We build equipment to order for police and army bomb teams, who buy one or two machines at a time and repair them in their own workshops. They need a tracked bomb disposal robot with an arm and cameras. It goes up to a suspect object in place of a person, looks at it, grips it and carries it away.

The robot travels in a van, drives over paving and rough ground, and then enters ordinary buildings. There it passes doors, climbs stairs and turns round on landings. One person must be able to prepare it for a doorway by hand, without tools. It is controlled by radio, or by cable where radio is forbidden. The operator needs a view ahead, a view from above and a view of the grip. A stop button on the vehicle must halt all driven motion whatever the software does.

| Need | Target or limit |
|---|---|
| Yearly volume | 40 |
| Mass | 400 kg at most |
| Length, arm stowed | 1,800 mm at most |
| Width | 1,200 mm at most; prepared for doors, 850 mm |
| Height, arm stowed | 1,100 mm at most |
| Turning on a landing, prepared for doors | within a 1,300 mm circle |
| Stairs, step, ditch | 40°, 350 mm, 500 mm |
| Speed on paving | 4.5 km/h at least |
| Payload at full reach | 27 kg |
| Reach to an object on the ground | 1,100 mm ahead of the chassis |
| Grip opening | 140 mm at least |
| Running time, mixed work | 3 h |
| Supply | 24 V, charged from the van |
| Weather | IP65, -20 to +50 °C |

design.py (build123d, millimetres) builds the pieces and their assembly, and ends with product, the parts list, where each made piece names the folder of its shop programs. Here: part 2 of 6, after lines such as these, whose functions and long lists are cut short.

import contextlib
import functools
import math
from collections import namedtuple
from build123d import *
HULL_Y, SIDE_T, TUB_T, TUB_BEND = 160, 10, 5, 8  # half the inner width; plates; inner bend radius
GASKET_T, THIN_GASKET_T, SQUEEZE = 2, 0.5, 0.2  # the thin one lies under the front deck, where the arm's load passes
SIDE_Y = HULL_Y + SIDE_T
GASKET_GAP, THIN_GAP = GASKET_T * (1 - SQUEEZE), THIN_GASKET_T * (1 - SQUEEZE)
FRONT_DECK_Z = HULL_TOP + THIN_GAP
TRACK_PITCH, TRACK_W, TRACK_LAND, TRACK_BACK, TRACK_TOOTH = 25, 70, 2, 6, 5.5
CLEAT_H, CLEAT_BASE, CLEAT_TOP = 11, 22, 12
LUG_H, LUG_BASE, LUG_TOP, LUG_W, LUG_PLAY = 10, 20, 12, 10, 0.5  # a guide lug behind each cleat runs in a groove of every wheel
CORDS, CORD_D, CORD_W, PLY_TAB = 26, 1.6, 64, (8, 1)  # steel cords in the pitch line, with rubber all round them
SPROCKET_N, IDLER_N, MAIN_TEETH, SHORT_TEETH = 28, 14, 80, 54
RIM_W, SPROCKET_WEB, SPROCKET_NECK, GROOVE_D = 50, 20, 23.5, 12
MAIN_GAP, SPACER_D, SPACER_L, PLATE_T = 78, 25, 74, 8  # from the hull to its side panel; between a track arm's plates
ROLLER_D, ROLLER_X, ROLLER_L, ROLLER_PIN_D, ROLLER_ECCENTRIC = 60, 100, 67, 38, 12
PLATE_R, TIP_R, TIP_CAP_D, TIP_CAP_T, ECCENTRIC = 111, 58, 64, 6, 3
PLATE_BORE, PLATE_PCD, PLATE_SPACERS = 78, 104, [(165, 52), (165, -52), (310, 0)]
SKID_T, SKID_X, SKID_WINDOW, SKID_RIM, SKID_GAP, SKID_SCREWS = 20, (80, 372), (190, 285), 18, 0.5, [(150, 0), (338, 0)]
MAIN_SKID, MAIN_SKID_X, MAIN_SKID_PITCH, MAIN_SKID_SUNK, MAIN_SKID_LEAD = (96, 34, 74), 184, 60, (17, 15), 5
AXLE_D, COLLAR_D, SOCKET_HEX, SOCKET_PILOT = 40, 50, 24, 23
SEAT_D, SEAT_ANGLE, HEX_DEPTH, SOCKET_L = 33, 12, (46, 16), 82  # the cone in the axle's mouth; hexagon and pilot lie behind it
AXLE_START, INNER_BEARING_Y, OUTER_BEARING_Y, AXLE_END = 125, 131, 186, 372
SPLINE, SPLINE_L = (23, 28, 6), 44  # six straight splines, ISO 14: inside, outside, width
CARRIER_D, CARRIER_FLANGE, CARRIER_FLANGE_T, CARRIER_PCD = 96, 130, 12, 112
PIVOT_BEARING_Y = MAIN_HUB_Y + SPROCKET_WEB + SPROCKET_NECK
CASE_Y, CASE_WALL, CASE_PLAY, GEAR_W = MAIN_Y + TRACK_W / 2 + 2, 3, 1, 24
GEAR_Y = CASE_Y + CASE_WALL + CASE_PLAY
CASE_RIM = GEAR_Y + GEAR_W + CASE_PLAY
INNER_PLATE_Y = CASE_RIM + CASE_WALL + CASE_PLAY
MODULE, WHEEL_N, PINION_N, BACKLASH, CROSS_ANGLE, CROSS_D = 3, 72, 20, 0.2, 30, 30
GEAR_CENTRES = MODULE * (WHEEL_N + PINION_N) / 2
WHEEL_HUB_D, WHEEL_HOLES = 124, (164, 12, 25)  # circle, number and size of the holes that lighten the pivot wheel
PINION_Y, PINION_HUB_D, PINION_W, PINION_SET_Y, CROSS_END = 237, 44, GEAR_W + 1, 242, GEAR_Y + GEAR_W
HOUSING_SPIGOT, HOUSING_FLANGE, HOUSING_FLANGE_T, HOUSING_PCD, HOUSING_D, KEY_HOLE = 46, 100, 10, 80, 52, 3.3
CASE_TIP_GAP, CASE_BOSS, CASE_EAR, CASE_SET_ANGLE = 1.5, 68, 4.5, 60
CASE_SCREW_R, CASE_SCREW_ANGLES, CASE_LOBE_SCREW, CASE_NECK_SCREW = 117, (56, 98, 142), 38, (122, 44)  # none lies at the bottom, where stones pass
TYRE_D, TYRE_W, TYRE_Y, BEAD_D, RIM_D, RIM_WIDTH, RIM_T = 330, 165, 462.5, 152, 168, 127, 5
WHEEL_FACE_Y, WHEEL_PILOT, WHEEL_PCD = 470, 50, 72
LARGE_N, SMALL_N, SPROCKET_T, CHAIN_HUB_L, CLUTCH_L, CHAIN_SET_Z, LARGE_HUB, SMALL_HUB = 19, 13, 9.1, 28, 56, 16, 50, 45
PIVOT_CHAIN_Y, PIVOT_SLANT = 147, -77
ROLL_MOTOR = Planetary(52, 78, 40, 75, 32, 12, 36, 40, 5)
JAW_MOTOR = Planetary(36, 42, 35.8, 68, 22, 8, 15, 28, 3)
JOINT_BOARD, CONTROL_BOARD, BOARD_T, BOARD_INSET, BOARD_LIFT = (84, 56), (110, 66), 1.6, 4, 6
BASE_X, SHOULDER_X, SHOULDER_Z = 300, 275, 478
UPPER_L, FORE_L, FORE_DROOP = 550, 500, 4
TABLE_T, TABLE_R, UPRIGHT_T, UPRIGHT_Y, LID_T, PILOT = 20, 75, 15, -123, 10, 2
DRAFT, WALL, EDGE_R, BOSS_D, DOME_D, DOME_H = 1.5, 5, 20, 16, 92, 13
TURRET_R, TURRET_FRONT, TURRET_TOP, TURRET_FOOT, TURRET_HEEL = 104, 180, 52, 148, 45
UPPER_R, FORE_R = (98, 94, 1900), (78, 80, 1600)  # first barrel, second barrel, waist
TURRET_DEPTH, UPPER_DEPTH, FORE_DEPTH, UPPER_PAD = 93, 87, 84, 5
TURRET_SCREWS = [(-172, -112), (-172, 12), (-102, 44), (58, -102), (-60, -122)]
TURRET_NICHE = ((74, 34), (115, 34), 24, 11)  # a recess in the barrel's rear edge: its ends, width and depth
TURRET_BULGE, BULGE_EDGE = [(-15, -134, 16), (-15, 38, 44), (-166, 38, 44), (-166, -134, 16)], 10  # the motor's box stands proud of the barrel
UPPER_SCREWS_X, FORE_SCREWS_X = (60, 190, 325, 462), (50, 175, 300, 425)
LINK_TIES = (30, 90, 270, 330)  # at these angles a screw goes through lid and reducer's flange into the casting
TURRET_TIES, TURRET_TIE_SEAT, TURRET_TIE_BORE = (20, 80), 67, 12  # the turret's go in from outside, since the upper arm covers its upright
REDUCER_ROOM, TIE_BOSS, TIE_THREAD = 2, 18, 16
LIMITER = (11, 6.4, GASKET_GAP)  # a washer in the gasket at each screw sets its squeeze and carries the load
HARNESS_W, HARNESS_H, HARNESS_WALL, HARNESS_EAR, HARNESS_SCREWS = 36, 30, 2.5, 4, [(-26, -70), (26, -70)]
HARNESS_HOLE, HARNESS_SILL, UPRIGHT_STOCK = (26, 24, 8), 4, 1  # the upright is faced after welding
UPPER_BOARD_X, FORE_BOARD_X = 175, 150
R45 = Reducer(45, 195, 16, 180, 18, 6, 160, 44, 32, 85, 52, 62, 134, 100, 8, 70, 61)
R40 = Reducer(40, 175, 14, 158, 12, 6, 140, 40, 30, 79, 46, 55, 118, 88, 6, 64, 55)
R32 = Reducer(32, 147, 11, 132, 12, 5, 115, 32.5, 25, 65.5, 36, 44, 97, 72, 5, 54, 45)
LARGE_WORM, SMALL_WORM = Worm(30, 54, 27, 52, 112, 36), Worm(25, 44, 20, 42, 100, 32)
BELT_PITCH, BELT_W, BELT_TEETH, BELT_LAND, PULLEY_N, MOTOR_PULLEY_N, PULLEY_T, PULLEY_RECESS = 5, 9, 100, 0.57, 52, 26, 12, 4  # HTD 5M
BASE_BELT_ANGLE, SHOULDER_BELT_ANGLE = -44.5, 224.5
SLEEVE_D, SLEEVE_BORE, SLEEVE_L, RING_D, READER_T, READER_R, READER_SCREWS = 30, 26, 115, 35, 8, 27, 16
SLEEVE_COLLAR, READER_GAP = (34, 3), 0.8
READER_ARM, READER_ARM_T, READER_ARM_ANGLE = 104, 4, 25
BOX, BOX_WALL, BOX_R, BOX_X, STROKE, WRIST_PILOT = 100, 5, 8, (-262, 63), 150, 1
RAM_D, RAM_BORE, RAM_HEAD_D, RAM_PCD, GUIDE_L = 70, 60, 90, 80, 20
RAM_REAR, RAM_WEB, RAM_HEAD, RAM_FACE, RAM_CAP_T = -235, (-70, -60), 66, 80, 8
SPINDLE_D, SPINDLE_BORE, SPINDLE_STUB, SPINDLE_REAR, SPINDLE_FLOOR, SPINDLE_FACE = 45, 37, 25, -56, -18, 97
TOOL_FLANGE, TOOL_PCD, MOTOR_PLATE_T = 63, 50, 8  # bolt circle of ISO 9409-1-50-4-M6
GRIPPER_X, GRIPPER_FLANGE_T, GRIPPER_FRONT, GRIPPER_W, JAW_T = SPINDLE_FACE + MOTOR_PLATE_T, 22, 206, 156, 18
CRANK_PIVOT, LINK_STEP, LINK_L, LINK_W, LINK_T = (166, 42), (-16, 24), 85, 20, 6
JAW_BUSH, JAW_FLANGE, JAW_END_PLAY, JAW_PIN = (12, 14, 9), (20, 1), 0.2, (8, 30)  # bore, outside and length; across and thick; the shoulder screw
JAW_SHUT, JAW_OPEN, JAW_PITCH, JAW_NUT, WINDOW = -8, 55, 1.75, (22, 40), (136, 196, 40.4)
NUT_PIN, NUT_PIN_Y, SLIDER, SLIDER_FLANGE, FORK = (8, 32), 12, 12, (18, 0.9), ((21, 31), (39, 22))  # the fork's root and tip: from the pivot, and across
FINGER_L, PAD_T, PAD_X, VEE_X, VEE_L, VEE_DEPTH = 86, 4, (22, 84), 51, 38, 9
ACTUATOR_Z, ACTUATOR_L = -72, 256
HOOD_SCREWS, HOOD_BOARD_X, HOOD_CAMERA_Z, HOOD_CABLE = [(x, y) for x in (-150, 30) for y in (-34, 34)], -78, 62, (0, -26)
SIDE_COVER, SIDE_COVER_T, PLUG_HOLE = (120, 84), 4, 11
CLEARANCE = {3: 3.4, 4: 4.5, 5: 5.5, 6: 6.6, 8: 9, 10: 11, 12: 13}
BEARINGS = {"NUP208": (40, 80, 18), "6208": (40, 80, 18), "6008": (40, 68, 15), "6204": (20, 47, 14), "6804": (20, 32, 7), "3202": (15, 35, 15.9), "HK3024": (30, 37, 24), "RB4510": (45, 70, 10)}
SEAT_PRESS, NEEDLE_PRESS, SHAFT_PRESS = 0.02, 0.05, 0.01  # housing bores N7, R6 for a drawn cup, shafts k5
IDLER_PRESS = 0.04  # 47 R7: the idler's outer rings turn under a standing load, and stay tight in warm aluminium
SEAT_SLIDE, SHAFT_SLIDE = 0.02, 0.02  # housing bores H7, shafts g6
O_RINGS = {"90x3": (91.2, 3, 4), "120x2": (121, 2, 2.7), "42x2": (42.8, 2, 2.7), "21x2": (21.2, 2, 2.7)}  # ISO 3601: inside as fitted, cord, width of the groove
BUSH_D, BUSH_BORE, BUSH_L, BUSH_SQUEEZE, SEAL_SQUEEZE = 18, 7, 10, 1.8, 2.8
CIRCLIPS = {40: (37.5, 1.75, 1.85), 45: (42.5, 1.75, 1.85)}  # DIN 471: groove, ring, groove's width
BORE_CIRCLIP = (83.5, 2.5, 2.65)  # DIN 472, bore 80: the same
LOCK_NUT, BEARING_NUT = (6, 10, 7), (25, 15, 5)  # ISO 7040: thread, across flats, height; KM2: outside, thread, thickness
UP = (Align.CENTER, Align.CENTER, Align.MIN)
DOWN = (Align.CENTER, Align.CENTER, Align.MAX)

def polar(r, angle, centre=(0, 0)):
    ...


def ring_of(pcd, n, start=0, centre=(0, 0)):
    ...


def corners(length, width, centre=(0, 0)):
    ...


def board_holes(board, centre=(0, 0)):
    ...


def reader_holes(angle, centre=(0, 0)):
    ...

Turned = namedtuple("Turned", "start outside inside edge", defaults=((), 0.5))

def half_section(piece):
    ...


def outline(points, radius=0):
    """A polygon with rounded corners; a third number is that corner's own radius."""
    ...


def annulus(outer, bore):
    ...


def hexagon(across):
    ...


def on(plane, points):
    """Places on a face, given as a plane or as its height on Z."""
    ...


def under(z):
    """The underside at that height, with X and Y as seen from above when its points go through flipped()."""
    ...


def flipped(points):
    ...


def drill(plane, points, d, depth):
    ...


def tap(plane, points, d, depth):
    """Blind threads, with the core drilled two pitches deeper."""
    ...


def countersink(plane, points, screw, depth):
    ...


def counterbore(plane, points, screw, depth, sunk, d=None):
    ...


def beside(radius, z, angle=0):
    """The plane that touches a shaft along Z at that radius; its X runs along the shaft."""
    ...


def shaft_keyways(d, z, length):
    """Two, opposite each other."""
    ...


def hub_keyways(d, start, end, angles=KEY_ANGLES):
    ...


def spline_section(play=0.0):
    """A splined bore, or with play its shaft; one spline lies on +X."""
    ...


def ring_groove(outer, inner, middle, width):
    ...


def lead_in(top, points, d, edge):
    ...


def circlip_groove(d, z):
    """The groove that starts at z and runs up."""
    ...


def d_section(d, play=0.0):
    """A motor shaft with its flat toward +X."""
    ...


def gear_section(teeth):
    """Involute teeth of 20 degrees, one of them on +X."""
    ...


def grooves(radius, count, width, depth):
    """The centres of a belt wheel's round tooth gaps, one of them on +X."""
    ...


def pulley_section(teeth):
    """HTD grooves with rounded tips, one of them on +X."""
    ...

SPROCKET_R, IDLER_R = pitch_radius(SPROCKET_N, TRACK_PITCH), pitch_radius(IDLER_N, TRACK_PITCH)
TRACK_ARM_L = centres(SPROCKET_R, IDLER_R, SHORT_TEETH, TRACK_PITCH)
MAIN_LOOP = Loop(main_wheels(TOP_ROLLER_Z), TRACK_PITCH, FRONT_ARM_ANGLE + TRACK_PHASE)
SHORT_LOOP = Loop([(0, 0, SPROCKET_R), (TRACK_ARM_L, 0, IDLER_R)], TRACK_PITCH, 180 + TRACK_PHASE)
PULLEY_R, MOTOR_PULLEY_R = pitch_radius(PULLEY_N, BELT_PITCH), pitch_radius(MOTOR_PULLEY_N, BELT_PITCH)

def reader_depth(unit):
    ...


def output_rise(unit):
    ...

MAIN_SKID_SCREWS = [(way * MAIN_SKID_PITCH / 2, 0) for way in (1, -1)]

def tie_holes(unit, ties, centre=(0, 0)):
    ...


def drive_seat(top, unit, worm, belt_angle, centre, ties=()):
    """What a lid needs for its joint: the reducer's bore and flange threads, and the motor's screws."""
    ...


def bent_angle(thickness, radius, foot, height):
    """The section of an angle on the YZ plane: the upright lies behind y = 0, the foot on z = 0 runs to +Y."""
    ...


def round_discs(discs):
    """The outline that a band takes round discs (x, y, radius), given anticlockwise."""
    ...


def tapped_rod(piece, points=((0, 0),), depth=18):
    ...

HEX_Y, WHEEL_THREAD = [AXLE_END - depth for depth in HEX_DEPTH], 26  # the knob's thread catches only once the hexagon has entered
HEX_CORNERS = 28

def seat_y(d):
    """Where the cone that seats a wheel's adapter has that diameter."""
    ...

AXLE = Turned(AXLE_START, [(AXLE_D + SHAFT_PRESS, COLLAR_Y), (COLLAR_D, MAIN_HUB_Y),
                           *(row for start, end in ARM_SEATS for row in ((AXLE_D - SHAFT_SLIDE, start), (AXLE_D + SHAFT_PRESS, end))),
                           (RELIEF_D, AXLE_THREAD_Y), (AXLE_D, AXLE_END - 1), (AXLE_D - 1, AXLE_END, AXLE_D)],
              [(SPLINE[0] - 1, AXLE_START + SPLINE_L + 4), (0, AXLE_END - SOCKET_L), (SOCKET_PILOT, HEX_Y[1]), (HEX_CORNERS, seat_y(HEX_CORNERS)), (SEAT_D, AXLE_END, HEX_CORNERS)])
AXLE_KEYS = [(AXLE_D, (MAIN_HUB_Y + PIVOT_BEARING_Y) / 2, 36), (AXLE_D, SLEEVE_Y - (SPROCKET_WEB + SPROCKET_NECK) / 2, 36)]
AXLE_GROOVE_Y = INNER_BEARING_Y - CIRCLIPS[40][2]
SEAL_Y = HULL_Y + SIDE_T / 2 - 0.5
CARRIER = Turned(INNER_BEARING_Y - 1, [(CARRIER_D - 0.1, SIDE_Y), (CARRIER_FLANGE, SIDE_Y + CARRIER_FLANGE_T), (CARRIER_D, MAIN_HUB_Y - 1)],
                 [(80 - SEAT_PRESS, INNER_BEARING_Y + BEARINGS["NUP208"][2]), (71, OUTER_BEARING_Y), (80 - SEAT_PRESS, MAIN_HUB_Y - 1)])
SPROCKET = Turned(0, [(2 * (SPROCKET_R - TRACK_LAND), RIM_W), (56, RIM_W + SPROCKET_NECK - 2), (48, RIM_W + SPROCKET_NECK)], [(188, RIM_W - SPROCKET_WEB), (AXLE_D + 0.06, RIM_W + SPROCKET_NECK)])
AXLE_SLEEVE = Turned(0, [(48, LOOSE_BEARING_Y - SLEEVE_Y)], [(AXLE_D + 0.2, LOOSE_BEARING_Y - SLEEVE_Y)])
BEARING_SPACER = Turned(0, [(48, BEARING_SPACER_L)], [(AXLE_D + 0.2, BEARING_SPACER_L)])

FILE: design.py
# The bearing in the pivot wheel locates the track arm; the one in the cap is free to slide, whatever the plates' thickness
WHEEL_HUB, WHEEL_SEAT = INNER_PLATE_Y - GEAR_Y - GEAR_W, PIVOT_BEARING_Y - GEAR_Y
WHEEL_TOP = GEAR_W + WHEEL_HUB + PLATE_T - 1
PIVOT_WHEEL = Turned(-WHEEL_HUB, [(WHEEL_HUB_D, 0), (MODULE * (WHEEL_N + 2), GEAR_W), (WHEEL_HUB_D, GEAR_W + WHEEL_HUB), (PLATE_BORE - 0.1, WHEEL_TOP)], [(80 - SEAT_PRESS, WHEEL_SEAT + BEARINGS["6208"][2]), (70, WHEEL_TOP)])
WHEEL_SEALS = [(WHEEL_HUB_D, O_RINGS["120x2"][0], z, O_RINGS["120x2"][2]) for z in (-WHEEL_HUB / 2, GEAR_W + WHEEL_HUB / 2)]
WHEEL_CLIP = (BORE_CIRCLIP[0], 79, WHEEL_SEAT - BORE_CIRCLIP[2] / 2, BORE_CIRCLIP[2])
CAP_FLANGE_T = 16
PIVOT_CAP = Turned(-CAP_FLANGE_T, [(124, 0), (PLATE_BORE - 0.1, PLATE_T)], [(68 + SEAT_SLIDE, 3), (60, PLATE_T)])
PINION_HUB = GEAR_Y + (GEAR_W - PINION_W) / 2 - PINION_Y
PINION = Turned(0, [(PINION_HUB_D, PINION_HUB), (MODULE * (PINION_N + 2), PINION_HUB + PINION_W)], [(CROSS_D + 0.03, PINION_HUB + PINION_W)])
PINION_SET = beside(PINION_HUB_D / 2, PINION_SET_Y - PINION_Y, 90)
CROSS_SHAFT = Turned(-CROSS_END, [(CROSS_D, CROSS_END)], (), 1)
CROSS_KEYS = [(CROSS_D, -PINION_Y - 18, 32), (CROSS_D, PIVOT_CHAIN_Y + SPROCKET_T / 2 - CLUTCH_L / 2, 50), (CROSS_D, PINION_Y + 18, 32)]
# Two needle bearings in each housing, one close to the chain and one to the pinion, keep the cross shaft straight
NEEDLES_Y = (HULL_Y + 2, PINION_Y - 1 - BEARINGS["HK3024"][2])
CROSS_HOUSING = Turned(HULL_Y + 1, [(HOUSING_SPIGOT - 0.08, SIDE_Y), (HOUSING_FLANGE, SIDE_Y + HOUSING_FLANGE_T), (HOUSING_D, CASE_Y + 1)],
                       [(37 - NEEDLE_PRESS, NEEDLES_Y[0] + BEARINGS["HK3024"][2]), (CROSS_D + 3, NEEDLES_Y[1]), (37 - NEEDLE_PRESS, PINION_Y - 0.5), (PINION_HUB_D + 1, CASE_Y + 1)])
HOUSING_SCREWS, HOUSING_KEY_HOLE = ring_of(HOUSING_PCD, 6, CROSS_ANGLE), beside(HOUSING_D / 2, PINION_SET_Y)
SPACER = Turned(0, [(SPACER_D, SPACER_L)])
ROLLER = Turned(0.5, [(45, MAIN_GAP - ROLLER_L), (ROLLER_D, ROLLER_L)], [(ROLLER_PIN_D + 0.3, ROLLER_L)], 1)
ROLLER_PIN = Turned(0, [(ROLLER_PIN_D, ROLLER_L + 0.5), (46, MAIN_GAP)])
ROLLER_PIN_HOLE = beside(ROLLER_PIN.outside[1][0] / 2, (ROLLER_L + 0.5 + MAIN_GAP) / 2, 180)
IDLER_GAP = (SPACER_L - RIM_W) / 2
IDLER = Turned(0, [(2 * (IDLER_R - TRACK_LAND), RIM_W)], [(47 - IDLER_PRESS, 14), (41, RIM_W - 14), (47 - IDLER_PRESS, RIM_W)])
IDLER_AXLE = Turned(0, [(27, IDLER_GAP), (20 - SHAFT_SLIDE, SPACER_L)])  # its inner rings stand still, and lie between the shoulder and the collar
IDLER_COLLAR = Turned(0, [(27, IDLER_GAP)], [(20.1, IDLER_GAP)])
TIP_CAP = Turned(0, [(TIP_CAP_D, TIP_CAP_T)], (), 1)
# Cone and pilot, 70 apart, carry the wheel's bending and the hexagon its torque; the cone runs on past the axle's mouth, so that there is no shoulder
ADAPTER_FLANGE_T, ADAPTER_BLEND, ADAPTER_NECK = 12, 6, HEX_CORNERS - 0.3
ADAPTER = Turned(AXLE_END - SOCKET_L + 2, [(SOCKET_PILOT - 0.05, HEX_Y[0] + 1), (ADAPTER_NECK, seat_y(ADAPTER_NECK)), (AXLE_D, seat_y(AXLE_D), ADAPTER_NECK), (AXLE_D, WHEEL_FACE_Y - ADAPTER_FLANGE_T - ADAPTER_BLEND),
                                           (AXLE_D + 2 * ADAPTER_BLEND, WHEEL_FACE_Y - ADAPTER_FLANGE_T, AXLE_D), (92, WHEEL_FACE_Y), (WHEEL_PILOT - 0.1, WHEEL_FACE_Y + RIM_T + 1)], [(CLEARANCE[12], WHEEL_FACE_Y + RIM_T + 1)], 1)
# The groove for the guide lugs: the wheel's diameter, the groove's, its middle and its width
LUG_GROOVE = LUG_W + 2 * LUG_PLAY
SPROCKET_GUIDE, IDLER_GUIDE, ROLLER_GUIDE = ((d, round(d - 2 * (depth + LUG_PLAY), 1), middle, LUG_GROOVE) for d, depth, middle in (
    (SPROCKET.outside[0][0], LUG_H, RIM_W / 2), (IDLER.outside[0][0], LUG_H, RIM_W / 2), (ROLLER_D, LUG_H - TRACK_TOOTH, MAIN_GAP / 2)))
CARRIER_SEAL, HOUSING_SEAL = ((d, O_RINGS[size][0], SEAL_Y, O_RINGS[size][2]) for d, size in ((CARRIER_D, "90x3"), (HOUSING_SPIGOT, "42x2")))
SPROCKET_GROOVES, IDLER_GROOVES = (grooves(r - TRACK_LAND, n, GROOVE_D, GROOVE_D / 2) for r, n in ((SPROCKET_R, SPROCKET_N), (IDLER_R, IDLER_N)))
TIP_X = TRACK_ARM_L + ECCENTRIC


def make_axle():
    with BuildPart() as axle:
        revolve(half_section(AXLE), Axis.Z)
        for key in AXLE_KEYS:
            shaft_keyways(*key)
        circlip_groove(AXLE_D, AXLE_GROOVE_Y)
        extrude(Pos(0, 0, AXLE_START) * spline_section(), SPLINE_L, mode=Mode.SUBTRACT)
        extrude(Pos(0, 0, HEX_Y[0]) * hexagon(SOCKET_HEX), HEX_Y[1] - HEX_Y[0], mode=Mode.SUBTRACT)
        tap(AXLE_END - SOCKET_L, [(0, 0)], 12, WHEEL_THREAD)
    return axle.part


def flanged(piece, top, pcd, n, d, start=0, seal=None):
    with BuildPart() as part:
        revolve(half_section(piece), Axis.Z)
        drill(top, ring_of(pcd, n, start), d, top - piece.start)
        if seal:
            ring_groove(*seal)
    return part.part


def guide_groove(d, *groove):
    ring_groove(d + 1, *groove)


def make_bearing_spacer():
    return plain(BEARING_SPACER)  # keeps the two inner rings, and their loose ribs, against collar and circlip


def make_bearing_carrier():
    return flanged(CARRIER, SIDE_Y + CARRIER_FLANGE_T, CARRIER_PCD, 6, CLEARANCE[8], seal=CARRIER_SEAL)


def make_track_sprocket():
    with BuildPart() as sprocket:
        revolve(half_section(SPROCKET), Axis.Z)
        drill(RIM_W, SPROCKET_GROOVES, GROOVE_D, RIM_W)
        guide_groove(*SPROCKET_GUIDE)
        hub_keyways(AXLE_D, 0, RIM_W + SPROCKET_NECK)
    return sprocket.part


def plain(piece):
    with BuildPart() as part:
        revolve(half_section(piece), Axis.Z)
    return part.part


def make_axle_sleeve():
    return plain(AXLE_SLEEVE)


def make_pivot_wheel():
    with BuildPart() as wheel:
        extrude(Pos(0, 0, -WHEEL_HUB) * gear_section(WHEEL_N), WHEEL_HUB + WHEEL_TOP)
        revolve(half_section(PIVOT_WHEEL), Axis.Z, mode=Mode.INTERSECT)
        for groove in (*WHEEL_SEALS, WHEEL_CLIP):
            ring_groove(*groove)
        drill(GEAR_W, ring_of(*WHEEL_HOLES[:2]), WHEEL_HOLES[2], GEAR_W)
        tap(GEAR_W + WHEEL_HUB, ring_of(PLATE_PCD, 6), 8, 15)
    return wheel.part


def make_pivot_cap():
    return flanged(PIVOT_CAP, 0, PLATE_PCD, 6, 8)

def make_pivot_pinion():
    with BuildPart() as pinion:
        extrude(gear_section(PINION_N), PINION_HUB + PINION_W)
        revolve(half_section(PINION), Axis.Z, mode=Mode.INTERSECT)
        hub_keyways(CROSS_D, 0, PINION_HUB + PINION_W)
        drill(PINION_SET, [(0, 0)], 5, 9)
    return pinion.part


def make_cross_shaft():
    with BuildPart() as shaft:
        revolve(half_section(CROSS_SHAFT), Axis.Z)
        for key in CROSS_KEYS:
            shaft_keyways(*key)
    return shaft.part


def make_cross_shaft_housing():
    with BuildPart() as housing:  # its nose reaches over the pinion's hub and carries the gear case
        revolve(half_section(CROSS_HOUSING), Axis.Z)
        ring_groove(*HOUSING_SEAL)
        countersink(SIDE_Y + HOUSING_FLANGE_T, HOUSING_SCREWS, 8, HOUSING_FLANGE_T)
        drill(HOUSING_KEY_HOLE, [(0, 0)], KEY_HOLE, 5)  # for the key of the pinion's set screw
    return housing.part


# The gear case lies round the axle, with the pinion on +X
PINION_AT, CASE_BORE = (GEAR_CENTRES, 0), WHEEL_HUB_D + 0.3
CASE_ROOMS = [(centre, MODULE * (teeth + 2) + 2 * CASE_TIP_GAP) for centre, teeth in (((0, 0), WHEEL_N), (PINION_AT, PINION_N))]
CASE_EARS = [polar(CASE_SCREW_R, angle) for angle in (*CASE_SCREW_ANGLES, 180, *(-a for a in CASE_SCREW_ANGLES[::-1]))]
CASE_LOBE_EAR = polar(CASE_LOBE_SCREW, 0, PINION_AT)
CASE_SCREWS = [CASE_LOBE_EAR, CASE_NECK_SCREW, *CASE_EARS, *flipped([CASE_NECK_SCREW])]
CASE_SET_SCREWS = [Plane(Pos(*PINION_AT) * beside(CASE_BOSS / 2, PINION_SET_Y, way * CASE_SET_ANGLE).location) for way in (1, -1)]  # the one that points down is used


def case_outline():
    """A thin wall round wheel and pinion, which swells at each screw."""
    wheel, pinion = ((*centre, d / 2 + CASE_WALL) for centre, d in CASE_ROOMS)
    ears = [disc for p in CASE_EARS for disc in (wheel, (*p, CASE_EAR))]
    return round_discs([pinion, (*CASE_LOBE_EAR, CASE_EAR), pinion, *ears[1:]])


def make_gear_case():
    with BuildPart() as case:  # packed with grease; it rides on the wheel's hubs and is clamped to the cross shaft's housing
        extrude(Pos(0, 0, CASE_Y) * case_outline(), CASE_RIM - CASE_Y, dir=(0, 0, 1))
        with on(CASE_Y, [PINION_AT]):
            Cylinder(CASE_BOSS / 2, CASE_Y - PINION_Y, align=DOWN)
        for centre, d in CASE_ROOMS:
            drill(CASE_RIM, [centre], d, CASE_RIM - CASE_Y - CASE_WALL)
        drill(CASE_Y + CASE_WALL, [(0, 0)], CASE_BORE, CASE_WALL)
        lead_in(CASE_Y + CASE_WALL, [(0, 0)], CASE_BORE, 0.5)
        drill(CASE_Y + CASE_WALL, [PINION_AT], HOUSING_D + 0.1, CASE_Y + CASE_WALL - PINION_Y)
        tap(CASE_RIM, CASE_SCREWS, 3, 9)
        for plane in CASE_SET_SCREWS:
            drill(plane, [(0, 0)], 6, 10)
    return case.part


def make_gear_cover():
    with BuildPart() as cover:
        extrude(case_outline(), CASE_WALL, dir=(0, 0, 1))
        drill(CASE_WALL, [(0, 0)], CASE_BORE, CASE_WALL)
        lead_in(under(0), [(0, 0)], CASE_BORE, 0.5)
        countersink(CASE_WALL, CASE_SCREWS, 3, CASE_WALL)
    return cover.part


def make_spacer():
    return tapped_rod(SPACER)


def make_roller():
    with BuildPart() as roller:
        revolve(half_section(ROLLER), Axis.Z)
        guide_groove(*ROLLER_GUIDE)
    return roller.part


def make_roller_pin():
    with BuildPart() as pin:  # its threads lie off centre: a hook spanner in the cross hole turns it and tightens the main track
        add(tapped_rod(ROLLER_PIN, [(ROLLER_ECCENTRIC, 0)]))
        drill(ROLLER_PIN_HOLE, [(0, 0)], 5, 9)
    return pin.part


def make_idler():
    with BuildPart() as idler:
        revolve(half_section(IDLER), Axis.Z)
        drill(RIM_W, IDLER_GROOVES, GROOVE_D, RIM_W)
        guide_groove(*IDLER_GUIDE)
    return idler.part


def make_idler_axle():
    with BuildPart() as axle:  # its threads lie off centre: a bar in the cross hole turns it and tightens the track
        add(tapped_rod(IDLER_AXLE, [(ECCENTRIC, 0)]))
        drill(beside(13.5, IDLER_GAP / 2, 180), [(0, 0)], 5, 9)
    return axle.part


def make_idler_collar():
    return plain(IDLER_COLLAR)


def make_tip_cap():
    with BuildPart() as cap:
        revolve(half_section(TIP_CAP), Axis.Z)
        countersink(TIP_CAP_T, [(0, 0)], 8, TIP_CAP_T)
    return cap.part


def make_track_arm_plate():
    lean = math.degrees(math.acos((PLATE_R - TIP_R) / TRACK_ARM_L))
    tip = (TRACK_ARM_L, 0)
    with BuildPart() as plate:
        with BuildSketch():
            with BuildLine():
                ThreePointArc(polar(PLATE_R, lean), (-PLATE_R, 0), polar(PLATE_R, -lean))
                Line(polar(PLATE_R, -lean), polar(TIP_R, -lean, tip))
                ThreePointArc(polar(TIP_R, -lean, tip), polar(TIP_R, 0, tip), polar(TIP_R, lean, tip))
                Line(polar(TIP_R, lean, tip), polar(PLATE_R, lean))
            make_face()
        extrude(amount=PLATE_T)
        drill(PLATE_T, [(0, 0)], PLATE_BORE, PLATE_T)
        drill(PLATE_T, ring_of(PLATE_PCD, 6) + PLATE_SPACERS + [(TIP_X, 0)], CLEARANCE[8], PLATE_T)
        drill(PLATE_T, SKID_SCREWS, CLEARANCE[6], PLATE_T)
    return plate.part


def skid_taper(ends, inset):
    """Between two places along the arm, and that far inside the tips of its track's teeth."""
    slope = math.asin((SPROCKET_R - IDLER_R) / TRACK_ARM_L)
    edge = [(x, (SPROCKET_R - TRACK_LAND - TRACK_TOOTH - inset - x * math.sin(slope)) / math.cos(slope)) for x in ends]
    return flipped(edge) + edge[::-1]


def make_track_skid():
    with BuildPart() as skid:  # lies on the spacers and backs both runs of the track where a step's edge presses
        extrude(outline(skid_taper(SKID_X, SKID_GAP), 5), SKID_T)
        extrude(outline(skid_taper(SKID_WINDOW, SKID_RIM), 12), SKID_T, mode=Mode.SUBTRACT)
        for x, r in ((0, SPROCKET_R), (TRACK_ARM_L, IDLER_R)):
            drill(SKID_T, [(x, 0)], 2 * r + 4, SKID_T)
        drill(SKID_T, PLATE_SPACERS, SPACER_D + 0.4, SKID_T)
        drill(SKID_T, SKID_SCREWS, 6, SKID_T)
    return skid.part


def make_main_skid():
    length, height, width = MAIN_SKID
    with BuildPart() as skid:  # backs the main track between its rollers, so that a step's edge can't reach the hull
        Box(length, height, width, align=UP)
        chamfer(skid.edges().filter_by(Axis.Z).group_by(Axis.Y)[0], MAIN_SKID_LEAD)
        with Locations((0, -height / 2, MAIN_GAP / 2)):  # for the guide lugs
            Box(length, LUG_H - TRACK_TOOTH + LUG_PLAY, LUG_GROOVE, align=(Align.CENTER, Align.MIN, Align.CENTER), mode=Mode.SUBTRACT)
        counterbore(width, MAIN_SKID_SCREWS, 8, width, MAIN_SKID_SUNK[1], MAIN_SKID_SUNK[0])
    return skid.part


def track_section(loop):
    edges, step, top = [], 2 * TRACK_PITCH, TRACK_BACK + CLEAT_H
    for s in (k * step for k in range(round(loop.length / step))):
        middle, normal = Vector(loop.point(s, top)), (Vector(loop.point(s, top)) - Vector(loop.point(s))).normalized()
        crown = [middle + Vector(-normal.Y, normal.X) * way * CLEAT_TOP / 2 for way in (-1, 1)]
        cleat = [loop.point(s - CLEAT_BASE / 2, TRACK_BACK), *crown, loop.point(s + CLEAT_BASE / 2, TRACK_BACK)]
        edges += [Edge.make_line(a, b) for a, b in zip(cleat, cleat[1:])]
        edges.append(loop.edge((s + CLEAT_BASE / 2, TRACK_BACK), (s + step / 2, TRACK_BACK), (s + step - CLEAT_BASE / 2, TRACK_BACK)))
    return Face(Wire(edges), [loop.toothed(TRACK_LAND, TRACK_TOOTH)])


def guide_lugs(loop):
    corner = ((-LUG_BASE, 0.5), (-LUG_TOP, -LUG_H), (LUG_TOP, -LUG_H), (LUG_BASE, 0.5))
    return [Face(Wire.make_polygon([loop.point(2 * TRACK_PITCH * k + along / 2, out - TRACK_LAND) for along, out in corner])) for k in range(round(loop.length / TRACK_PITCH / 2))]


@functools.cache
def cord_ply(loop):
    with BuildPart() as ply:  # the cords lie side by side, and are drawn as one band
        for out, mode in ((CORD_D / 2, Mode.ADD), (-CORD_D / 2, Mode.SUBTRACT)):
            extrude(round_discs([(x, y, r + out) for x, y, r in loop.wheels]), CORD_W / 2, both=True, mode=mode)
        for s in range(0, round(loop.length), 2 * TRACK_PITCH):  # tabs of plain rubber hold the ply in the mould, and cure into the track's sides
            extrude(Face(Wire.make_polygon([loop.point(s + along, out) for along, out in corners(*PLY_TAB)])), TRACK_W / 2, both=True)
    return ply.part


def track(loop):
    with BuildPart() as belt:
        extrude(Pos(0, 0, -TRACK_W / 2) * track_section(loop), TRACK_W, dir=(0, 0, 1))
        extrude(Pos(0, 0, -LUG_W / 2) * Sketch(guide_lugs(loop)), LUG_W, dir=(0, 0, 1))
        add(cord_ply(loop), mode=Mode.SUBTRACT)
    return belt.part


def make_main_track():
    return track(MAIN_LOOP)


def make_short_track():
    return track(SHORT_LOOP)


def make_wheel_adapter():
    with BuildPart() as adapter:
        revolve(half_section(ADAPTER), Axis.Z)
        drill(WHEEL_FACE_Y, ring_of(WHEEL_PCD, 4, 45), 8, ADAPTER_FLANGE_T)
        extrude(Pos(0, 0, HEX_Y[0] + 1) * (annulus(COLLAR_D, CLEARANCE[12]) - hexagon(SOCKET_HEX - 0.1)), HEX_Y[1] - HEX_Y[0], mode=Mode.SUBTRACT)
    return adapter.part


# ---------------------------------------------------------------- arm
TABLE_Z = FRONT_DECK_Z + output_rise(R40) - PILOT
UPRIGHT_FOOT = SHOULDER_Z - TABLE_Z - TABLE_T
UPPER_Y = UPRIGHT_Y + output_rise(R45) - PILOT + UPPER_PAD + UPPER_DEPTH
FORE_Y = UPPER_Y + output_rise(R40) - PILOT + FORE_DEPTH
HAND_Y = FORE_Y + output_rise(R32) - WRIST_PILOT + BOX / 2
HEAD_SUNK, LID_THREAD = 6.5, 17


def waist_centre(length, radii):
    a, b = radii[0] + radii[2], radii[1] + radii[2]
    x = (a * a - b * b + length * length) / (2 * length)
    return x, math.sqrt(a * a - x * x)


def link_outline(length, radii, inset=0.0):
    """Two barrels, and a long hollow arc on each side between them."""
    x, y = waist_centre(length, radii)
    first, second, waist = radii[0] - inset, radii[1] - inset, y - radii[2] - inset
    a, b, end = math.degrees(math.atan2(y, x)), math.degrees(math.atan2(y, x - length)), (length, 0)
    with BuildSketch() as sketch:
        with BuildLine():
            ThreePointArc(polar(first, a), (-first, 0), polar(first, -a))
            ThreePointArc(polar(first, -a), (x, -waist), polar(second, -b, end))
            ThreePointArc(polar(second, -b, end), polar(second, 0, end), polar(second, b, end))
            ThreePointArc(polar(second, b, end), (x, waist), polar(first, a))
        make_face()
    return sketch.face()


def lid_screws(length, radii, places):
    x0, y0 = waist_centre(length, radii)
    return [(x, way * (y0 - math.sqrt((radii[2] + BOSS_D / 2) ** 2 - (x - x0) ** 2))) for x in places for way in (1, -1)]


def turret_outline(inset=0.0):
    """The shoulder's barrel with the motor's box in front of it; +X points to the rear."""
    slant = math.degrees(math.atan2(-TURRET_FOOT, TURRET_HEEL) + math.acos(TURRET_R / math.hypot(TURRET_HEEL, TURRET_FOOT)))
    r, top, front, foot = TURRET_R - inset, TURRET_TOP - inset, inset - TURRET_FRONT, inset - TURRET_FOOT
    touch = polar(r, slant)
    heel = (touch[0] + (touch[1] - foot) * math.tan(math.radians(slant)), foot)
    neck = (-math.sqrt(r * r - top * top), top)
    with BuildSketch() as sketch:
        with BuildLine():
            ThreePointArc(touch, (0, r), neck)
            Polyline(neck, (front, top), (front, foot), heel, touch)
        make_face()
        for corner, radius in ((neck, 12 + inset), ((front, top), 32 - inset), ((front, foot), 26 - inset), (heel, 26 - inset)):
            fillet(sketch.vertices().sort_by_distance((*corner, 0))[0], radius)
    return sketch.face()


# A cast link: its outline, depth, lid screws, the reducer inside it with its place and its reader's direction,
# whether a dome stands over that reducer, and the reducer that carries it with its pad's height and thickness; the angles of its ties; its recess and its bulge.
Link = namedtuple("Link", "shape depth screws unit at reader dome carrier pad seat ties niche bulge", defaults=[None, None])
TURRET = Link(turret_outline, TURRET_DEPTH, TURRET_SCREWS, R45, (0, 0), 90, True, None, 0, 0, TURRET_TIES, TURRET_NICHE, TURRET_BULGE)
UPPER_ARM = Link(functools.partial(link_outline, UPPER_L, UPPER_R), UPPER_DEPTH, lid_screws(UPPER_L, UPPER_R, UPPER_SCREWS_X), R40, (UPPER_L, 0), 0, True, R45, UPPER_PAD, 14, LINK_TIES)
FOREARM = Link(functools.partial(link_outline, FORE_L, FORE_R), FORE_DEPTH, lid_screws(FORE_L, FORE_R, FORE_SCREWS_X), R32, (FORE_L, 0), 0, False, R40, 0, 12, LINK_TIES)


def seat_z(link):
    """The face that lies on the output of the joint before."""
    return PILOT - link.depth - link.pad


def outer_z(link):
    return -link.depth - DOME_H * link.dome


def drafted(face, depth, edge):
    """A drafted body below z = 0, with a round edge at its bottom."""
    with BuildPart() as body:
        extrude(face, depth, dir=(0, 0, -1), taper=DRAFT)
        fillet(body.faces().sort_by(Axis.Z)[0].edges(), edge)
    return body.part


def pad(d, base, top, blend=4):
    """A drafted round pad about Z that is d across at top and blends into the wall at base."""
    way, r = math.copysign(1, top - base), d / 2 + abs(top - base) * math.tan(math.radians(DRAFT + 0.5))
    points = [(0, base - way), (r + blend + 1, base - way), (r + blend + 1, base - 0.2 * way), (r, base, blend), (d / 2, top), (0, top)]
    with BuildPart() as part:
        revolve(Plane.XZ * outline(points), Axis.Z)
    return part.part


def boss(start, end, d, base, top):
    """A drafted boss from one point to another that is d wide at top."""
    with BuildPart() as part:
        with BuildSketch(Plane.XY.offset(top)):
            SlotCenterPoint(tuple((a + b) / 2 for a, b in zip(start, end)), end, d)
        extrude(amount=base - top, taper=-DRAFT - 0.5)
    return part.part


def on_rim(link, p):
    return tuple(link.shape().outer_wire().closest_points(Vertex(*p, 0))[0])[:2]


def bulge(link, inset=0.0):
    """It rises out of the side wall's round edge, as high as the dome."""
    middle = [sum(p[k] for p in link.bulge) / len(link.bulge) for k in (0, 1)]
    face = outline([(x + math.copysign(inset, middle[0] - x), y + math.copysign(inset, middle[1] - y), r - inset) for x, y, r in link.bulge])
    return drafted(face, EDGE_R + DOME_H - inset, BULGE_EDGE - inset).moved(Pos(0, 0, EDGE_R - link.depth))


def link_room(link, stock=0.0):
    """The hollow of a cast link, open toward +Z; stock lies on the faces that are milled."""
    floor = WALL - link.depth
    with BuildPart() as room:
        add(Pos(0, 0, stock) * drafted(link.shape(WALL), stock - floor, EDGE_R - WALL))
        if link.dome:
            with Locations((*link.at, floor + 1)):
                Cone(DOME_D / 2 - DOME_H - 2, DOME_D / 2 - 1, DOME_H + 1, align=DOWN)
        if link.bulge:
            add(bulge(link, WALL))
        for p in link.screws:
            add(boss(p, on_rim(link, p), BOSS_D, outer_z(link) + WALL - 1, stock + 1), mode=Mode.SUBTRACT)
        for p, angle in zip(tie_holes(link.unit, link.ties, link.at), link.ties):
            add(boss(p, polar(link.unit.od / 2 + WALL, angle, link.at), TIE_BOSS, floor - 1, stock - link.unit.flange), mode=Mode.SUBTRACT)
        add(boss(*reader_holes(link.reader, link.at), 18, outer_z(link) + WALL - 1, stock - reader_depth(link.unit)), mode=Mode.SUBTRACT)
        if link.niche:
            add(boss(*link.niche[:2], link.niche[2] + 2 * WALL, floor - 1, floor + link.niche[3]), mode=Mode.SUBTRACT)
        if link.carrier:
            add(pad(link.carrier.out_pcd + 24, floor, seat_z(link) + link.seat + stock), mode=Mode.SUBTRACT)
    return room.part


def link_shell(link, stock=0.0):
    with BuildPart() as shell:
        add(Pos(0, 0, stock) * drafted(link.shape(), stock + link.depth, EDGE_R))
        if link.dome:
            with Locations((*link.at, 1 - link.depth)):
                Cone(DOME_D / 2 - DOME_H + 2, DOME_D / 2 + 3, DOME_H + 1, align=DOWN)
            fillet(shell.faces().sort_by(Axis.Z)[0].edges(), 8)
        if link.bulge:
            add(bulge(link))
        if link.niche:
            add(boss(*link.niche[:3], -link.depth - 1, link.niche[3] - link.depth), mode=Mode.SUBTRACT)
        if link.pad:
            with Locations((0, 0, 2 - link.depth)):
                Cone(link.carrier.out / 2 + 6 - stock / 5, link.carrier.out / 2 + 7.4, link.pad + 2 + stock, align=DOWN)
    return shell.part


def machined_link(link):
    with BuildPart() as part:
        add(link_shell(link))
        add(link_room(link), mode=Mode.SUBTRACT)
        split(bisect_by=Plane.XY.offset(-GASKET_GAP), keep=Keep.BOTTOM)
        tap(-GASKET_GAP, link.screws, 6, LID_THREAD)
        drill(0, [link.at], link.unit.od + 2 * REDUCER_ROOM, link.unit.flange)
        drill(-link.unit.flange, [link.at], link.unit.body + 2 * REDUCER_ROOM, link.unit.depth + REDUCER_ROOM)
        countersink(under(outer_z(link)), flipped(reader_holes(link.reader, link.at)), 3, -outer_z(link) - reader_depth(link.unit))
        if link.carrier:
            tap(-link.unit.flange, tie_holes(link.unit, link.ties, link.at), link.unit.screw, TIE_THREAD + 2)
            face = under(seat_z(link) - PILOT)
            drill(face, [(0, 0)], link.carrier.out + 0.06, PILOT)
            drill(face, [(0, 0)], SLEEVE_D, PILOT + link.seat)
            drill(face, ring_of(link.carrier.out_pcd, 12), CLEARANCE[link.carrier.out_screw], PILOT + link.seat)
    return part.part


def make_turret_housing():
    with BuildPart() as housing:
        add(machined_link(TURRET))
        counterbore(under(-TURRET_DEPTH), flipped(tie_holes(R45, TURRET_TIES)), R45.screw, TURRET_DEPTH - R45.flange, TURRET_DEPTH - TURRET_TIE_SEAT, TURRET_TIE_BORE)
    return housing.part


def make_upper_arm():
    return machined_link(UPPER_ARM)


def make_forearm():
    return machined_link(FOREARM)


def link_gasket(link):
    with BuildPart() as seal:
        with BuildSketch():
            add(link.shape())
            add(link.shape(WALL), mode=Mode.SUBTRACT)
            for p in link.screws:
                SlotCenterPoint(tuple((a + b) / 2 for a, b in zip(p, on_rim(link, p))), p, BOSS_D)
            add(link.shape(), mode=Mode.INTERSECT)
        extrude(amount=GASKET_T, dir=(0, 0, 1))
        drill(GASKET_T, link.screws, LIMITER[0], GASKET_T)
    return seal.part


def make_turret_gasket():
    return link_gasket(TURRET)


def make_upper_arm_gasket():
    return link_gasket(UPPER_ARM)


def make_forearm_gasket():
    return link_gasket(FOREARM)


def lid(link, worm, board_x):
    with BuildPart() as plate:
        extrude(link.shape(), LID_T, dir=(0, 0, 1))
        drive_seat(LID_T, link.unit, worm, 180, link.at, link.ties)
        countersink(LID_T, link.screws, 6, LID_T)
        drill(LID_T, board_holes(JOINT_BOARD, (board_x, 0)), 3, LID_T)
    return plate.part


def make_upper_arm_lid():
    return lid(UPPER_ARM, LARGE_WORM, UPPER_BOARD_X)


def make_forearm_lid():
    return lid(FOREARM, SMALL_WORM, FORE_BOARD_X)


def upright_outline():
    with BuildSketch() as sketch:
        add(turret_outline())
        with Locations((SHOULDER_X - BASE_X, HARNESS_SILL + HARNESS_HOLE[1] / 2 - UPRIGHT_FOOT)):
            RectangleRounded(*HARNESS_HOLE, mode=Mode.SUBTRACT)
    return sketch.face()


def make_turret_upright():
    with BuildPart() as plate:  # the turntable is welded to its back, so that the housing seals on one milled face
        extrude(upright_outline(), UPRIGHT_T, dir=(0, 0, 1))
        drive_seat(UPRIGHT_T, R45, LARGE_WORM, SHOULDER_BELT_ANGLE, (0, 0))
        countersink(UPRIGHT_T, TURRET_SCREWS, 6, UPRIGHT_T)
    return plate.part


def make_turntable():
    rear, front = SHOULDER_X - BASE_X - TURRET_HEEL - 12, SHOULDER_X - BASE_X + TURRET_FRONT
    with BuildPart() as table:
        extrude(outline([(rear, UPRIGHT_Y + UPRIGHT_T, 3), (front, UPRIGHT_Y + UPRIGHT_T, 3), (front, -60, 30), (TABLE_R - 25, TABLE_R, 60), (rear, TABLE_R, 70)]), TABLE_T)
        drill(under(0), [(0, 0)], R40.out + 0.06, PILOT)
        drill(TABLE_T, [(0, 0)], SLEEVE_D, TABLE_T)
        counterbore(TABLE_T, ring_of(R40.out_pcd, 12), 6, TABLE_T, HEAD_SUNK)
        tap(TABLE_T, HARNESS_SCREWS, 4, 10)
    return table.part


def harness_duct(inset):
    """It slopes down at its nose, where the folded forearm passes over it."""
    wall, nose, top = UPRIGHT_Y + UPRIGHT_T, SLEEVE_D / 2 + 4 - inset, HARNESS_H - inset
    side = outline([(wall, 0), (nose, 0), (nose, 7 - inset / 2, 4), (-8 - inset / 2, top, 16 - inset), (wall, top)])
    with BuildPart() as duct:
        extrude(Plane.YZ * side, HARNESS_W / 2 - inset, both=True)
        fillet([e for e in duct.edges() if abs(e.center().X) > 1 and e.center().Z > 0.1 and e.center().Y > wall + 1], 3.5 - inset)
    return duct.part


def make_harness_cover():
    with BuildPart() as cover:  # keeps rain out of the turret's hollow shaft, and fingers from the shoulder's belt
        add(harness_duct(0))
        with BuildSketch():
            with Locations((0, HARNESS_SCREWS[0][1])):
                SlotCenterToCenter(2 * HARNESS_SCREWS[1][0], 14)
        extrude(amount=HARNESS_EAR)
        add(harness_duct(HARNESS_WALL), mode=Mode.SUBTRACT)
        drill(HARNESS_EAR, HARNESS_SCREWS, CLEARANCE[4], HARNESS_EAR)
    return cover.part


def pulley_blank(unit):
    """The face toward the encoder lies on z = 0."""
    return Turned(0, [(2 * (PULLEY_R - BELT_LAND) + 1.4, PULLEY_T)], [(36, PULLEY_T - PULLEY_RECESS), (unit.stub + 0.04, PULLEY_T)], 0.3)


def input_pulley(unit):
    with BuildPart() as pulley:
        extrude(pulley_section(PULLEY_N), PULLEY_T)
        revolve(half_section(pulley_blank(unit)), Axis.Z, mode=Mode.INTERSECT)
        counterbore(under(0), ring_of(unit.stub_pcd, 6), 4, PULLEY_T - PULLEY_RECESS, 4)
    return pulley.part


def make_pulley_45():
    return input_pulley(R45)


def make_pulley_40():
    return input_pulley(R40)


def make_pulley_32():
    return input_pulley(R32)


def joint_sleeve(unit, length):
    """Its collar lies against the milled seat of the link, and keeps the encoder's ring true."""
    seat = reader_depth(unit) + output_rise(unit)
    return Turned(0, [(SLEEVE_D - 0.03, seat - SLEEVE_COLLAR[1]), (SLEEVE_COLLAR[0], seat), (SLEEVE_D - 0.03, length)], [(SLEEVE_BORE, length)], 0.3)


WRIST_SLEEVE_L = reader_depth(R32) + output_rise(R32) + BOX_WALL - WRIST_PILOT
CABLE_SLEEVE, SHOULDER_SLEEVE, WRIST_SLEEVE = joint_sleeve(R40, SLEEVE_L), joint_sleeve(R45, SLEEVE_L), joint_sleeve(R32, WRIST_SLEEVE_L)

def make_cable_sleeve():
    return plain(CABLE_SLEEVE)


def make_shoulder_sleeve():
    return plain(SHOULDER_SLEEVE)


def make_wrist_sleeve():
    return plain(WRIST_SLEEVE)


READER_POST = Turned(0, [(SPACER_D, reader_depth(R40))])


def make_reader_post():
    return tapped_rod(READER_POST)


def make_reader_arm():
    with BuildPart() as arm:
        extrude(outline([(READER_R - 9, -14), (READER_ARM + 14, -14), (READER_ARM + 14, 14), (READER_R - 9, 14)], 6), READER_ARM_T)
        drill(READER_ARM_T, [(READER_ARM, 0)], CLEARANCE[8], READER_ARM_T)
        drill(READER_ARM_T, reader_holes(0), CLEARANCE[3], READER_ARM_T)
    return arm.part


# ---------------------------------------------------------------- hand
BOX_TOP, BOX_BOTTOM = Plane.XY.offset(BOX / 2), under(-BOX / 2)
BOX_NEAR, BOX_FAR = Plane.XZ.offset(BOX / 2), Plane((0, BOX / 2, 0), (1, 0, 0), (0, 1, 0))
GUIDE_PLAY = 0.6  # each pair of guides is milled to the measured bore of its tube, less this
GUIDE_BORE = RAM_D + 0.4  # acetal shrinks more than the ram, and still runs free in frost
GUIDE_W, GUIDE_SCREW_Y, GUIDE_SUNK = BOX - 2 * BOX_WALL - GUIDE_PLAY, 31, 4.65
GUIDE_SCREWS = [(BOX_X[1] - GUIDE_L / 2, way * GUIDE_SCREW_Y) for way in (1, -1)]
PISTON_X = RAM_REAR + GUIDE_L / 2
SIDE_COVER_SCREWS = corners(SIDE_COVER[0] - 14, SIDE_COVER[1] - 14, (-12, 0))
ACTUATOR_X = RAM_FACE - ACTUATOR_L
ANCHOR_T, ANCHOR_BEND, ANCHOR_FOOT = 4, 4, 40
ANCHOR_SCREWS = corners(15, 40, (ACTUATOR_X - ANCHOR_FOOT + 14, 0))
ROLL_BEARING_X = RAM_FACE - BEARINGS["RB4510"][2]
SLIP_RING_X, SLIP_RING_L = SPINDLE_REAR + 3, 25
# The roll motor's pilot and the spindle bearing's seat are bored in one chucking
RAM = Turned(RAM_REAR, [(RAM_D, RAM_HEAD), (RAM_HEAD_D, RAM_FACE)], [(RAM_BORE, RAM_WEB[0]), (ROLL_MOTOR.boss + 0.02, RAM_WEB[1]), (RAM_BORE, ROLL_BEARING_X - 3), (63, ROLL_BEARING_X), (70 - SEAT_PRESS, RAM_FACE)])
RAM_LEAD = (0, -27.5)
SPINDLE = Turned(SPINDLE_REAR, [(SPINDLE_STUB, SPINDLE_FLOOR - 8), (SPINDLE_D + SHAFT_PRESS, RAM_FACE), (53, RAM_FACE + 1.5), (TOOL_FLANGE, SPINDLE_FACE)],
                 [(0, SPINDLE_FLOOR), (SPINDLE_BORE, SPINDLE_FACE)], 0.3)
SPINDLE_LEAD, SPINDLE_SEAT = (0, 15.5), ROLL_MOTOR.shaft + 0.1  # retaining compound fills the seat, wherever the shaft stands in it
MOTOR_PLATE = Turned(0, [(TOOL_FLANGE, MOTOR_PLATE_T)], [(JAW_MOTOR.boss + 0.05, MOTOR_PLATE_T)], 0.3)
JAW_BEARING_END = GRIPPER_X + BEARINGS["3202"][2]
# Collar, bearing seat, the locknut's thread and the jaw nut's, each thread behind its relief
JAW_SCREW = Turned(GRIPPER_X - 4, [(20, GRIPPER_X), (15 + SHAFT_PRESS, GRIPPER_X + 14), (13.4, GRIPPER_X + 16), (BEARING_NUT[1], WINDOW[0] - 8), (9.4, WINDOW[0] - 4), (12, WINDOW[1] - 2)],
                   [(JAW_MOTOR.shaft - 2, GRIPPER_X + 12), (0, WINDOW[1] - 2)], 0.3)
JAW_SOCKET = 12
JAW_GAP = JAW_T + 2 * JAW_FLANGE[1] + JAW_END_PLAY  # between the two plates of a crank or link
JAW_SLEEVE = Turned(0, [(JAW_BUSH[0] - 0.03, JAW_GAP)], [(JAW_PIN[0] + 0.05, JAW_GAP)], 0.3)
JAW_BUSH_SEAT, NUT_PINS = JAW_BUSH[1] - 0.01, [(0, way * NUT_PIN_Y) for way in (1, -1)]
CRANK_ANGLE = -90 - (JAW_SHUT + JAW_OPEN) / 2
IDLE_PIVOT = (CRANK_PIVOT[0] + LINK_STEP[0], CRANK_PIVOT[1] + LINK_STEP[1])
FINGER_FACE = CRANK_PIVOT[1] + LINK_L * math.sin(math.radians(JAW_SHUT)) - PAD_T


def nut_x(angle):
    """Where the jaw nut stands when the links are swung out by angle."""
    return CRANK_PIVOT[0] - (CRANK_PIVOT[1] - NUT_PIN_Y) / math.tan(math.radians(CRANK_ANGLE + angle))


def fork_reach(angle):
    """From a crank's pivot to the pin in its fork."""
    return math.hypot(CRANK_PIVOT[0] - nut_x(angle), CRANK_PIVOT[1] - NUT_PIN_Y)


def make_wrist_housing():
    with BuildPart() as housing:
        with BuildSketch(Plane.YZ.offset(BOX_X[0])):
            RectangleRounded(BOX, BOX, BOX_R)
            RectangleRounded(BOX - 2 * BOX_WALL, BOX - 2 * BOX_WALL, BOX_R - BOX_WALL, mode=Mode.SUBTRACT)
        extrude(amount=BOX_X[1] - BOX_X[0])
        for plane, points, d in wrist_holes():
            drill(plane, points, d, BOX_WALL + 1)
        drill(BOX_NEAR, [(0, 0)], R32.out + 0.06, WRIST_PILOT)
    return housing.part


def wrist_holes():
    return [(BOX_NEAR, [(0, 0)], SLEEVE_D), (BOX_NEAR, ring_of(R32.out_pcd, 12), CLEARANCE[5]), (BOX_FAR, ring_of(R32.out_pcd, 12), 11), (BOX_FAR, SIDE_COVER_SCREWS, 4),
            (BOX_TOP, [(PISTON_X, 0)], PLUG_HOLE), (BOX_BOTTOM, [(PISTON_X, 0)], PLUG_HOLE), (BOX_TOP, GUIDE_SCREWS, CLEARANCE[5]), (BOX_BOTTOM, GUIDE_SCREWS, CLEARANCE[5]), (BOX_BOTTOM, ANCHOR_SCREWS, 4),
            (BOX_TOP, HOOD_SCREWS, 4), (BOX_TOP, board_holes(CONTROL_BOARD, (HOOD_BOARD_X, 0)), 3), (BOX_TOP, [HOOD_CABLE], BUSH_D)]


def make_side_cover():
    with BuildPart() as cover:
        extrude(outline(corners(*SIDE_COVER, (-12, 0)), 8), SIDE_COVER_T)
        drill(SIDE_COVER_T, SIDE_COVER_SCREWS, CLEARANCE[4], SIDE_COVER_T)
    return cover.part


def make_ram_guide():
    with BuildPart() as guide:  # one is fixed in the housing's mouth, one rides on the ram and takes the roll torque
        extrude(outline(corners(GUIDE_W, GUIDE_W), 5), GUIDE_L)
        drill(GUIDE_L, [(0, 0)], GUIDE_BORE, GUIDE_L)
        for angle in (0, 180):
            tap(beside(GUIDE_W / 2, GUIDE_L / 2, angle), [(0, way * GUIDE_SCREW_Y) for way in (1, -1)], 5, 13)
            counterbore(beside(GUIDE_W / 2, GUIDE_L / 2, angle + 90), [(0, 0)], 5, 12, GUIDE_SUNK, 10)
    return guide.part


def make_ram():
    with BuildPart() as ram:
        revolve(half_section(RAM), Axis.Z)
        tap(RAM_FACE, ring_of(RAM_PCD, 6, 30), 4, 9.5)
        drill(RAM_WEB[1], ring_of(ROLL_MOTOR.pcd, 4, 45), CLEARANCE[5], RAM_WEB[1] - RAM_WEB[0])
        drill(RAM_WEB[1], [RAM_LEAD], 4.5, RAM_WEB[1] - RAM_WEB[0])
        for z, angle in ((PISTON_X, 0), (PISTON_X, 180), (SLIP_RING_X + SLIP_RING_L / 2, 90)):
            drill(beside(RAM_D / 2, z, angle), [(0, 0)], 5, 7)
    return ram.part


def make_ram_cap():
    with BuildPart() as cap:
        with BuildSketch():
            Circle(RAM_HEAD_D / 2 + 2)
            with Locations((ACTUATOR_Z / 2, 0)):
                SlotCenterToCenter(-ACTUATOR_Z, 30)
            fillet([v for v in vertices() if ACTUATOR_Z + 1 < v.X < -1], 8)
        extrude(amount=RAM_CAP_T)
        drill(RAM_CAP_T, [(0, 0)], TOOL_FLANGE + 1.5, RAM_CAP_T)
        drill(RAM_CAP_T, ring_of(RAM_PCD, 6, 30), CLEARANCE[4], RAM_CAP_T)
        drill(RAM_CAP_T, [(ACTUATOR_Z, 0)], CLEARANCE[8], RAM_CAP_T)
    return cap.part


ANCHOR_H, ANCHOR_W = -ACTUATOR_Z - BOX / 2 + 14, 60


def make_actuator_anchor():
    with BuildPart() as anchor:
        extrude(bent_angle(ANCHOR_T, ANCHOR_BEND, ANCHOR_FOOT - ANCHOR_T, ANCHOR_H), ANCHOR_W / 2, both=True)
        drill(Plane.XZ.offset(ANCHOR_T), [(0, -ACTUATOR_Z - BOX / 2)], CLEARANCE[8], ANCHOR_T)
        drill(ANCHOR_T, [(y, ACTUATOR_X - ANCHOR_T - x) for x, y in ANCHOR_SCREWS], CLEARANCE[4], ANCHOR_T)
    return anchor.part


def make_spindle():
    with BuildPart() as spindle:
        revolve(half_section(SPINDLE), Axis.Z)
        circlip_groove(SPINDLE_D, ROLL_BEARING_X - CIRCLIPS[45][2])
        drill(under(SPINDLE_REAR), [(0, 0)], SPINDLE_SEAT, SPINDLE_FLOOR - SPINDLE_REAR)
        chamfer(spindle.faces().sort_by(Axis.Z)[0].inner_wires()[0].edges(), SPINDLE.edge)
        hub_keyways(ROLL_MOTOR.shaft, SPINDLE_REAR, SPINDLE_FLOOR, [0])
        tap(SPINDLE_FACE, ring_of(TOOL_PCD, 4, 45), 6, 11.5)
        drill(SPINDLE_FLOOR, [SPINDLE_LEAD], 4.5, 8)
    return spindle.part


def make_jaw_motor_plate():
    with BuildPart() as plate:
        revolve(half_section(MOTOR_PLATE), Axis.Z)
        drill(MOTOR_PLATE_T, ring_of(TOOL_PCD, 4, 45), CLEARANCE[6], MOTOR_PLATE_T)
        counterbore(MOTOR_PLATE_T, ring_of(JAW_MOTOR.pcd, 4, 45), 3, MOTOR_PLATE_T, 3.5, 6.5)
    return plate.part


GRIPPER_FLANGE, GRIPPER_BORE, BUSH_LEAD_IN = 54, 28, 0.8
GRIPPER_PIVOTS = [(x, way * y) for x, y in (CRANK_PIVOT, IDLE_PIVOT) for way in (1, -1)]
GRIPPER_REAR = Plane((GRIPPER_X, 0, 0), (0, 1, 0), (-1, 0, 0))


def gripper_outline():
    half = [(GRIPPER_X, GRIPPER_FLANGE / 2, 0), (WINDOW[0], GRIPPER_FLANGE / 2, 9), (IDLE_PIVOT[0] - 12, GRIPPER_W / 2, 10), (IDLE_PIVOT[0] + 12, GRIPPER_W / 2, 12), (GRIPPER_FRONT, 30, 10)]
    return outline(half + [(x, -y, r) for x, y, r in half[::-1]])


def gripper_window():
    return outline(corners(WINDOW[1] - WINDOW[0], WINDOW[2], ((WINDOW[0] + WINDOW[1]) / 2, 0)), 5.5)


def bush_seats(top, points):
    drill(top, points, JAW_BUSH_SEAT, JAW_T)
    lead_in(top, points, JAW_BUSH_SEAT, BUSH_LEAD_IN)
    lead_in(under(top - JAW_T), flipped(points), JAW_BUSH_SEAT, BUSH_LEAD_IN)


def make_gripper_body():
    with BuildPart() as body:
        extrude(gripper_outline(), JAW_T / 2, both=True)
        with Locations((GRIPPER_X + GRIPPER_FLANGE_T / 2, 0, 0)):
            Box(GRIPPER_FLANGE_T, GRIPPER_FLANGE, GRIPPER_FLANGE)
        extrude(gripper_window(), JAW_T, both=True, mode=Mode.SUBTRACT)
        bush_seats(JAW_T / 2, GRIPPER_PIVOTS)
        drill(GRIPPER_REAR, [(0, 0)], BEARINGS["3202"][1] - SEAT_PRESS, JAW_BEARING_END - GRIPPER_X)
        drill(GRIPPER_REAR, [(0, 0)], GRIPPER_BORE, WINDOW[0] - GRIPPER_X + 1)
        drill(GRIPPER_REAR, ring_of(TOOL_PCD, 4, 45), CLEARANCE[6], GRIPPER_FLANGE_T)
    return body.part


def make_jaw_screw():
    with BuildPart() as screw:  # M12, which locks itself
        revolve(half_section(JAW_SCREW), Axis.Z)
        extrude(Pos(0, 0, JAW_SCREW.start) * d_section(JAW_MOTOR.shaft, 0.03), JAW_SOCKET, mode=Mode.SUBTRACT)
    return screw.part


def nut_outline():
    return outline(corners(*JAW_NUT), 6)


def make_jaw_nut():
    with BuildPart() as nut:  # a crosshead, which the body's window guides
        extrude(nut_outline(), JAW_T / 2, both=True)
        drill(beside(JAW_NUT[0] / 2, 0), [(0, 0)], 12, JAW_NUT[0])
        drill(JAW_T / 2, NUT_PINS, NUT_PIN[0] - 0.01, JAW_T)
    return nut.part


SLIDER_H = (JAW_GAP - JAW_T) / 2 + LINK_T


def make_jaw_slider():
    with BuildPart() as slider:  # turns on the nut's pin and bears flat in the crank's fork, under which its flange keeps it
        extrude(outline(corners(SLIDER, SLIDER_FLANGE[0]), 2), SLIDER_FLANGE[1])
        extrude(outline(corners(SLIDER, SLIDER), 1), SLIDER_H)
        drill(SLIDER_H, [(0, 0)], NUT_PIN[0] + 0.05, SLIDER_H)
    return slider.part


def make_jaw_sleeve():
    return plain(JAW_SLEEVE)  # the plates are clamped to it, so that its length alone gives the end play
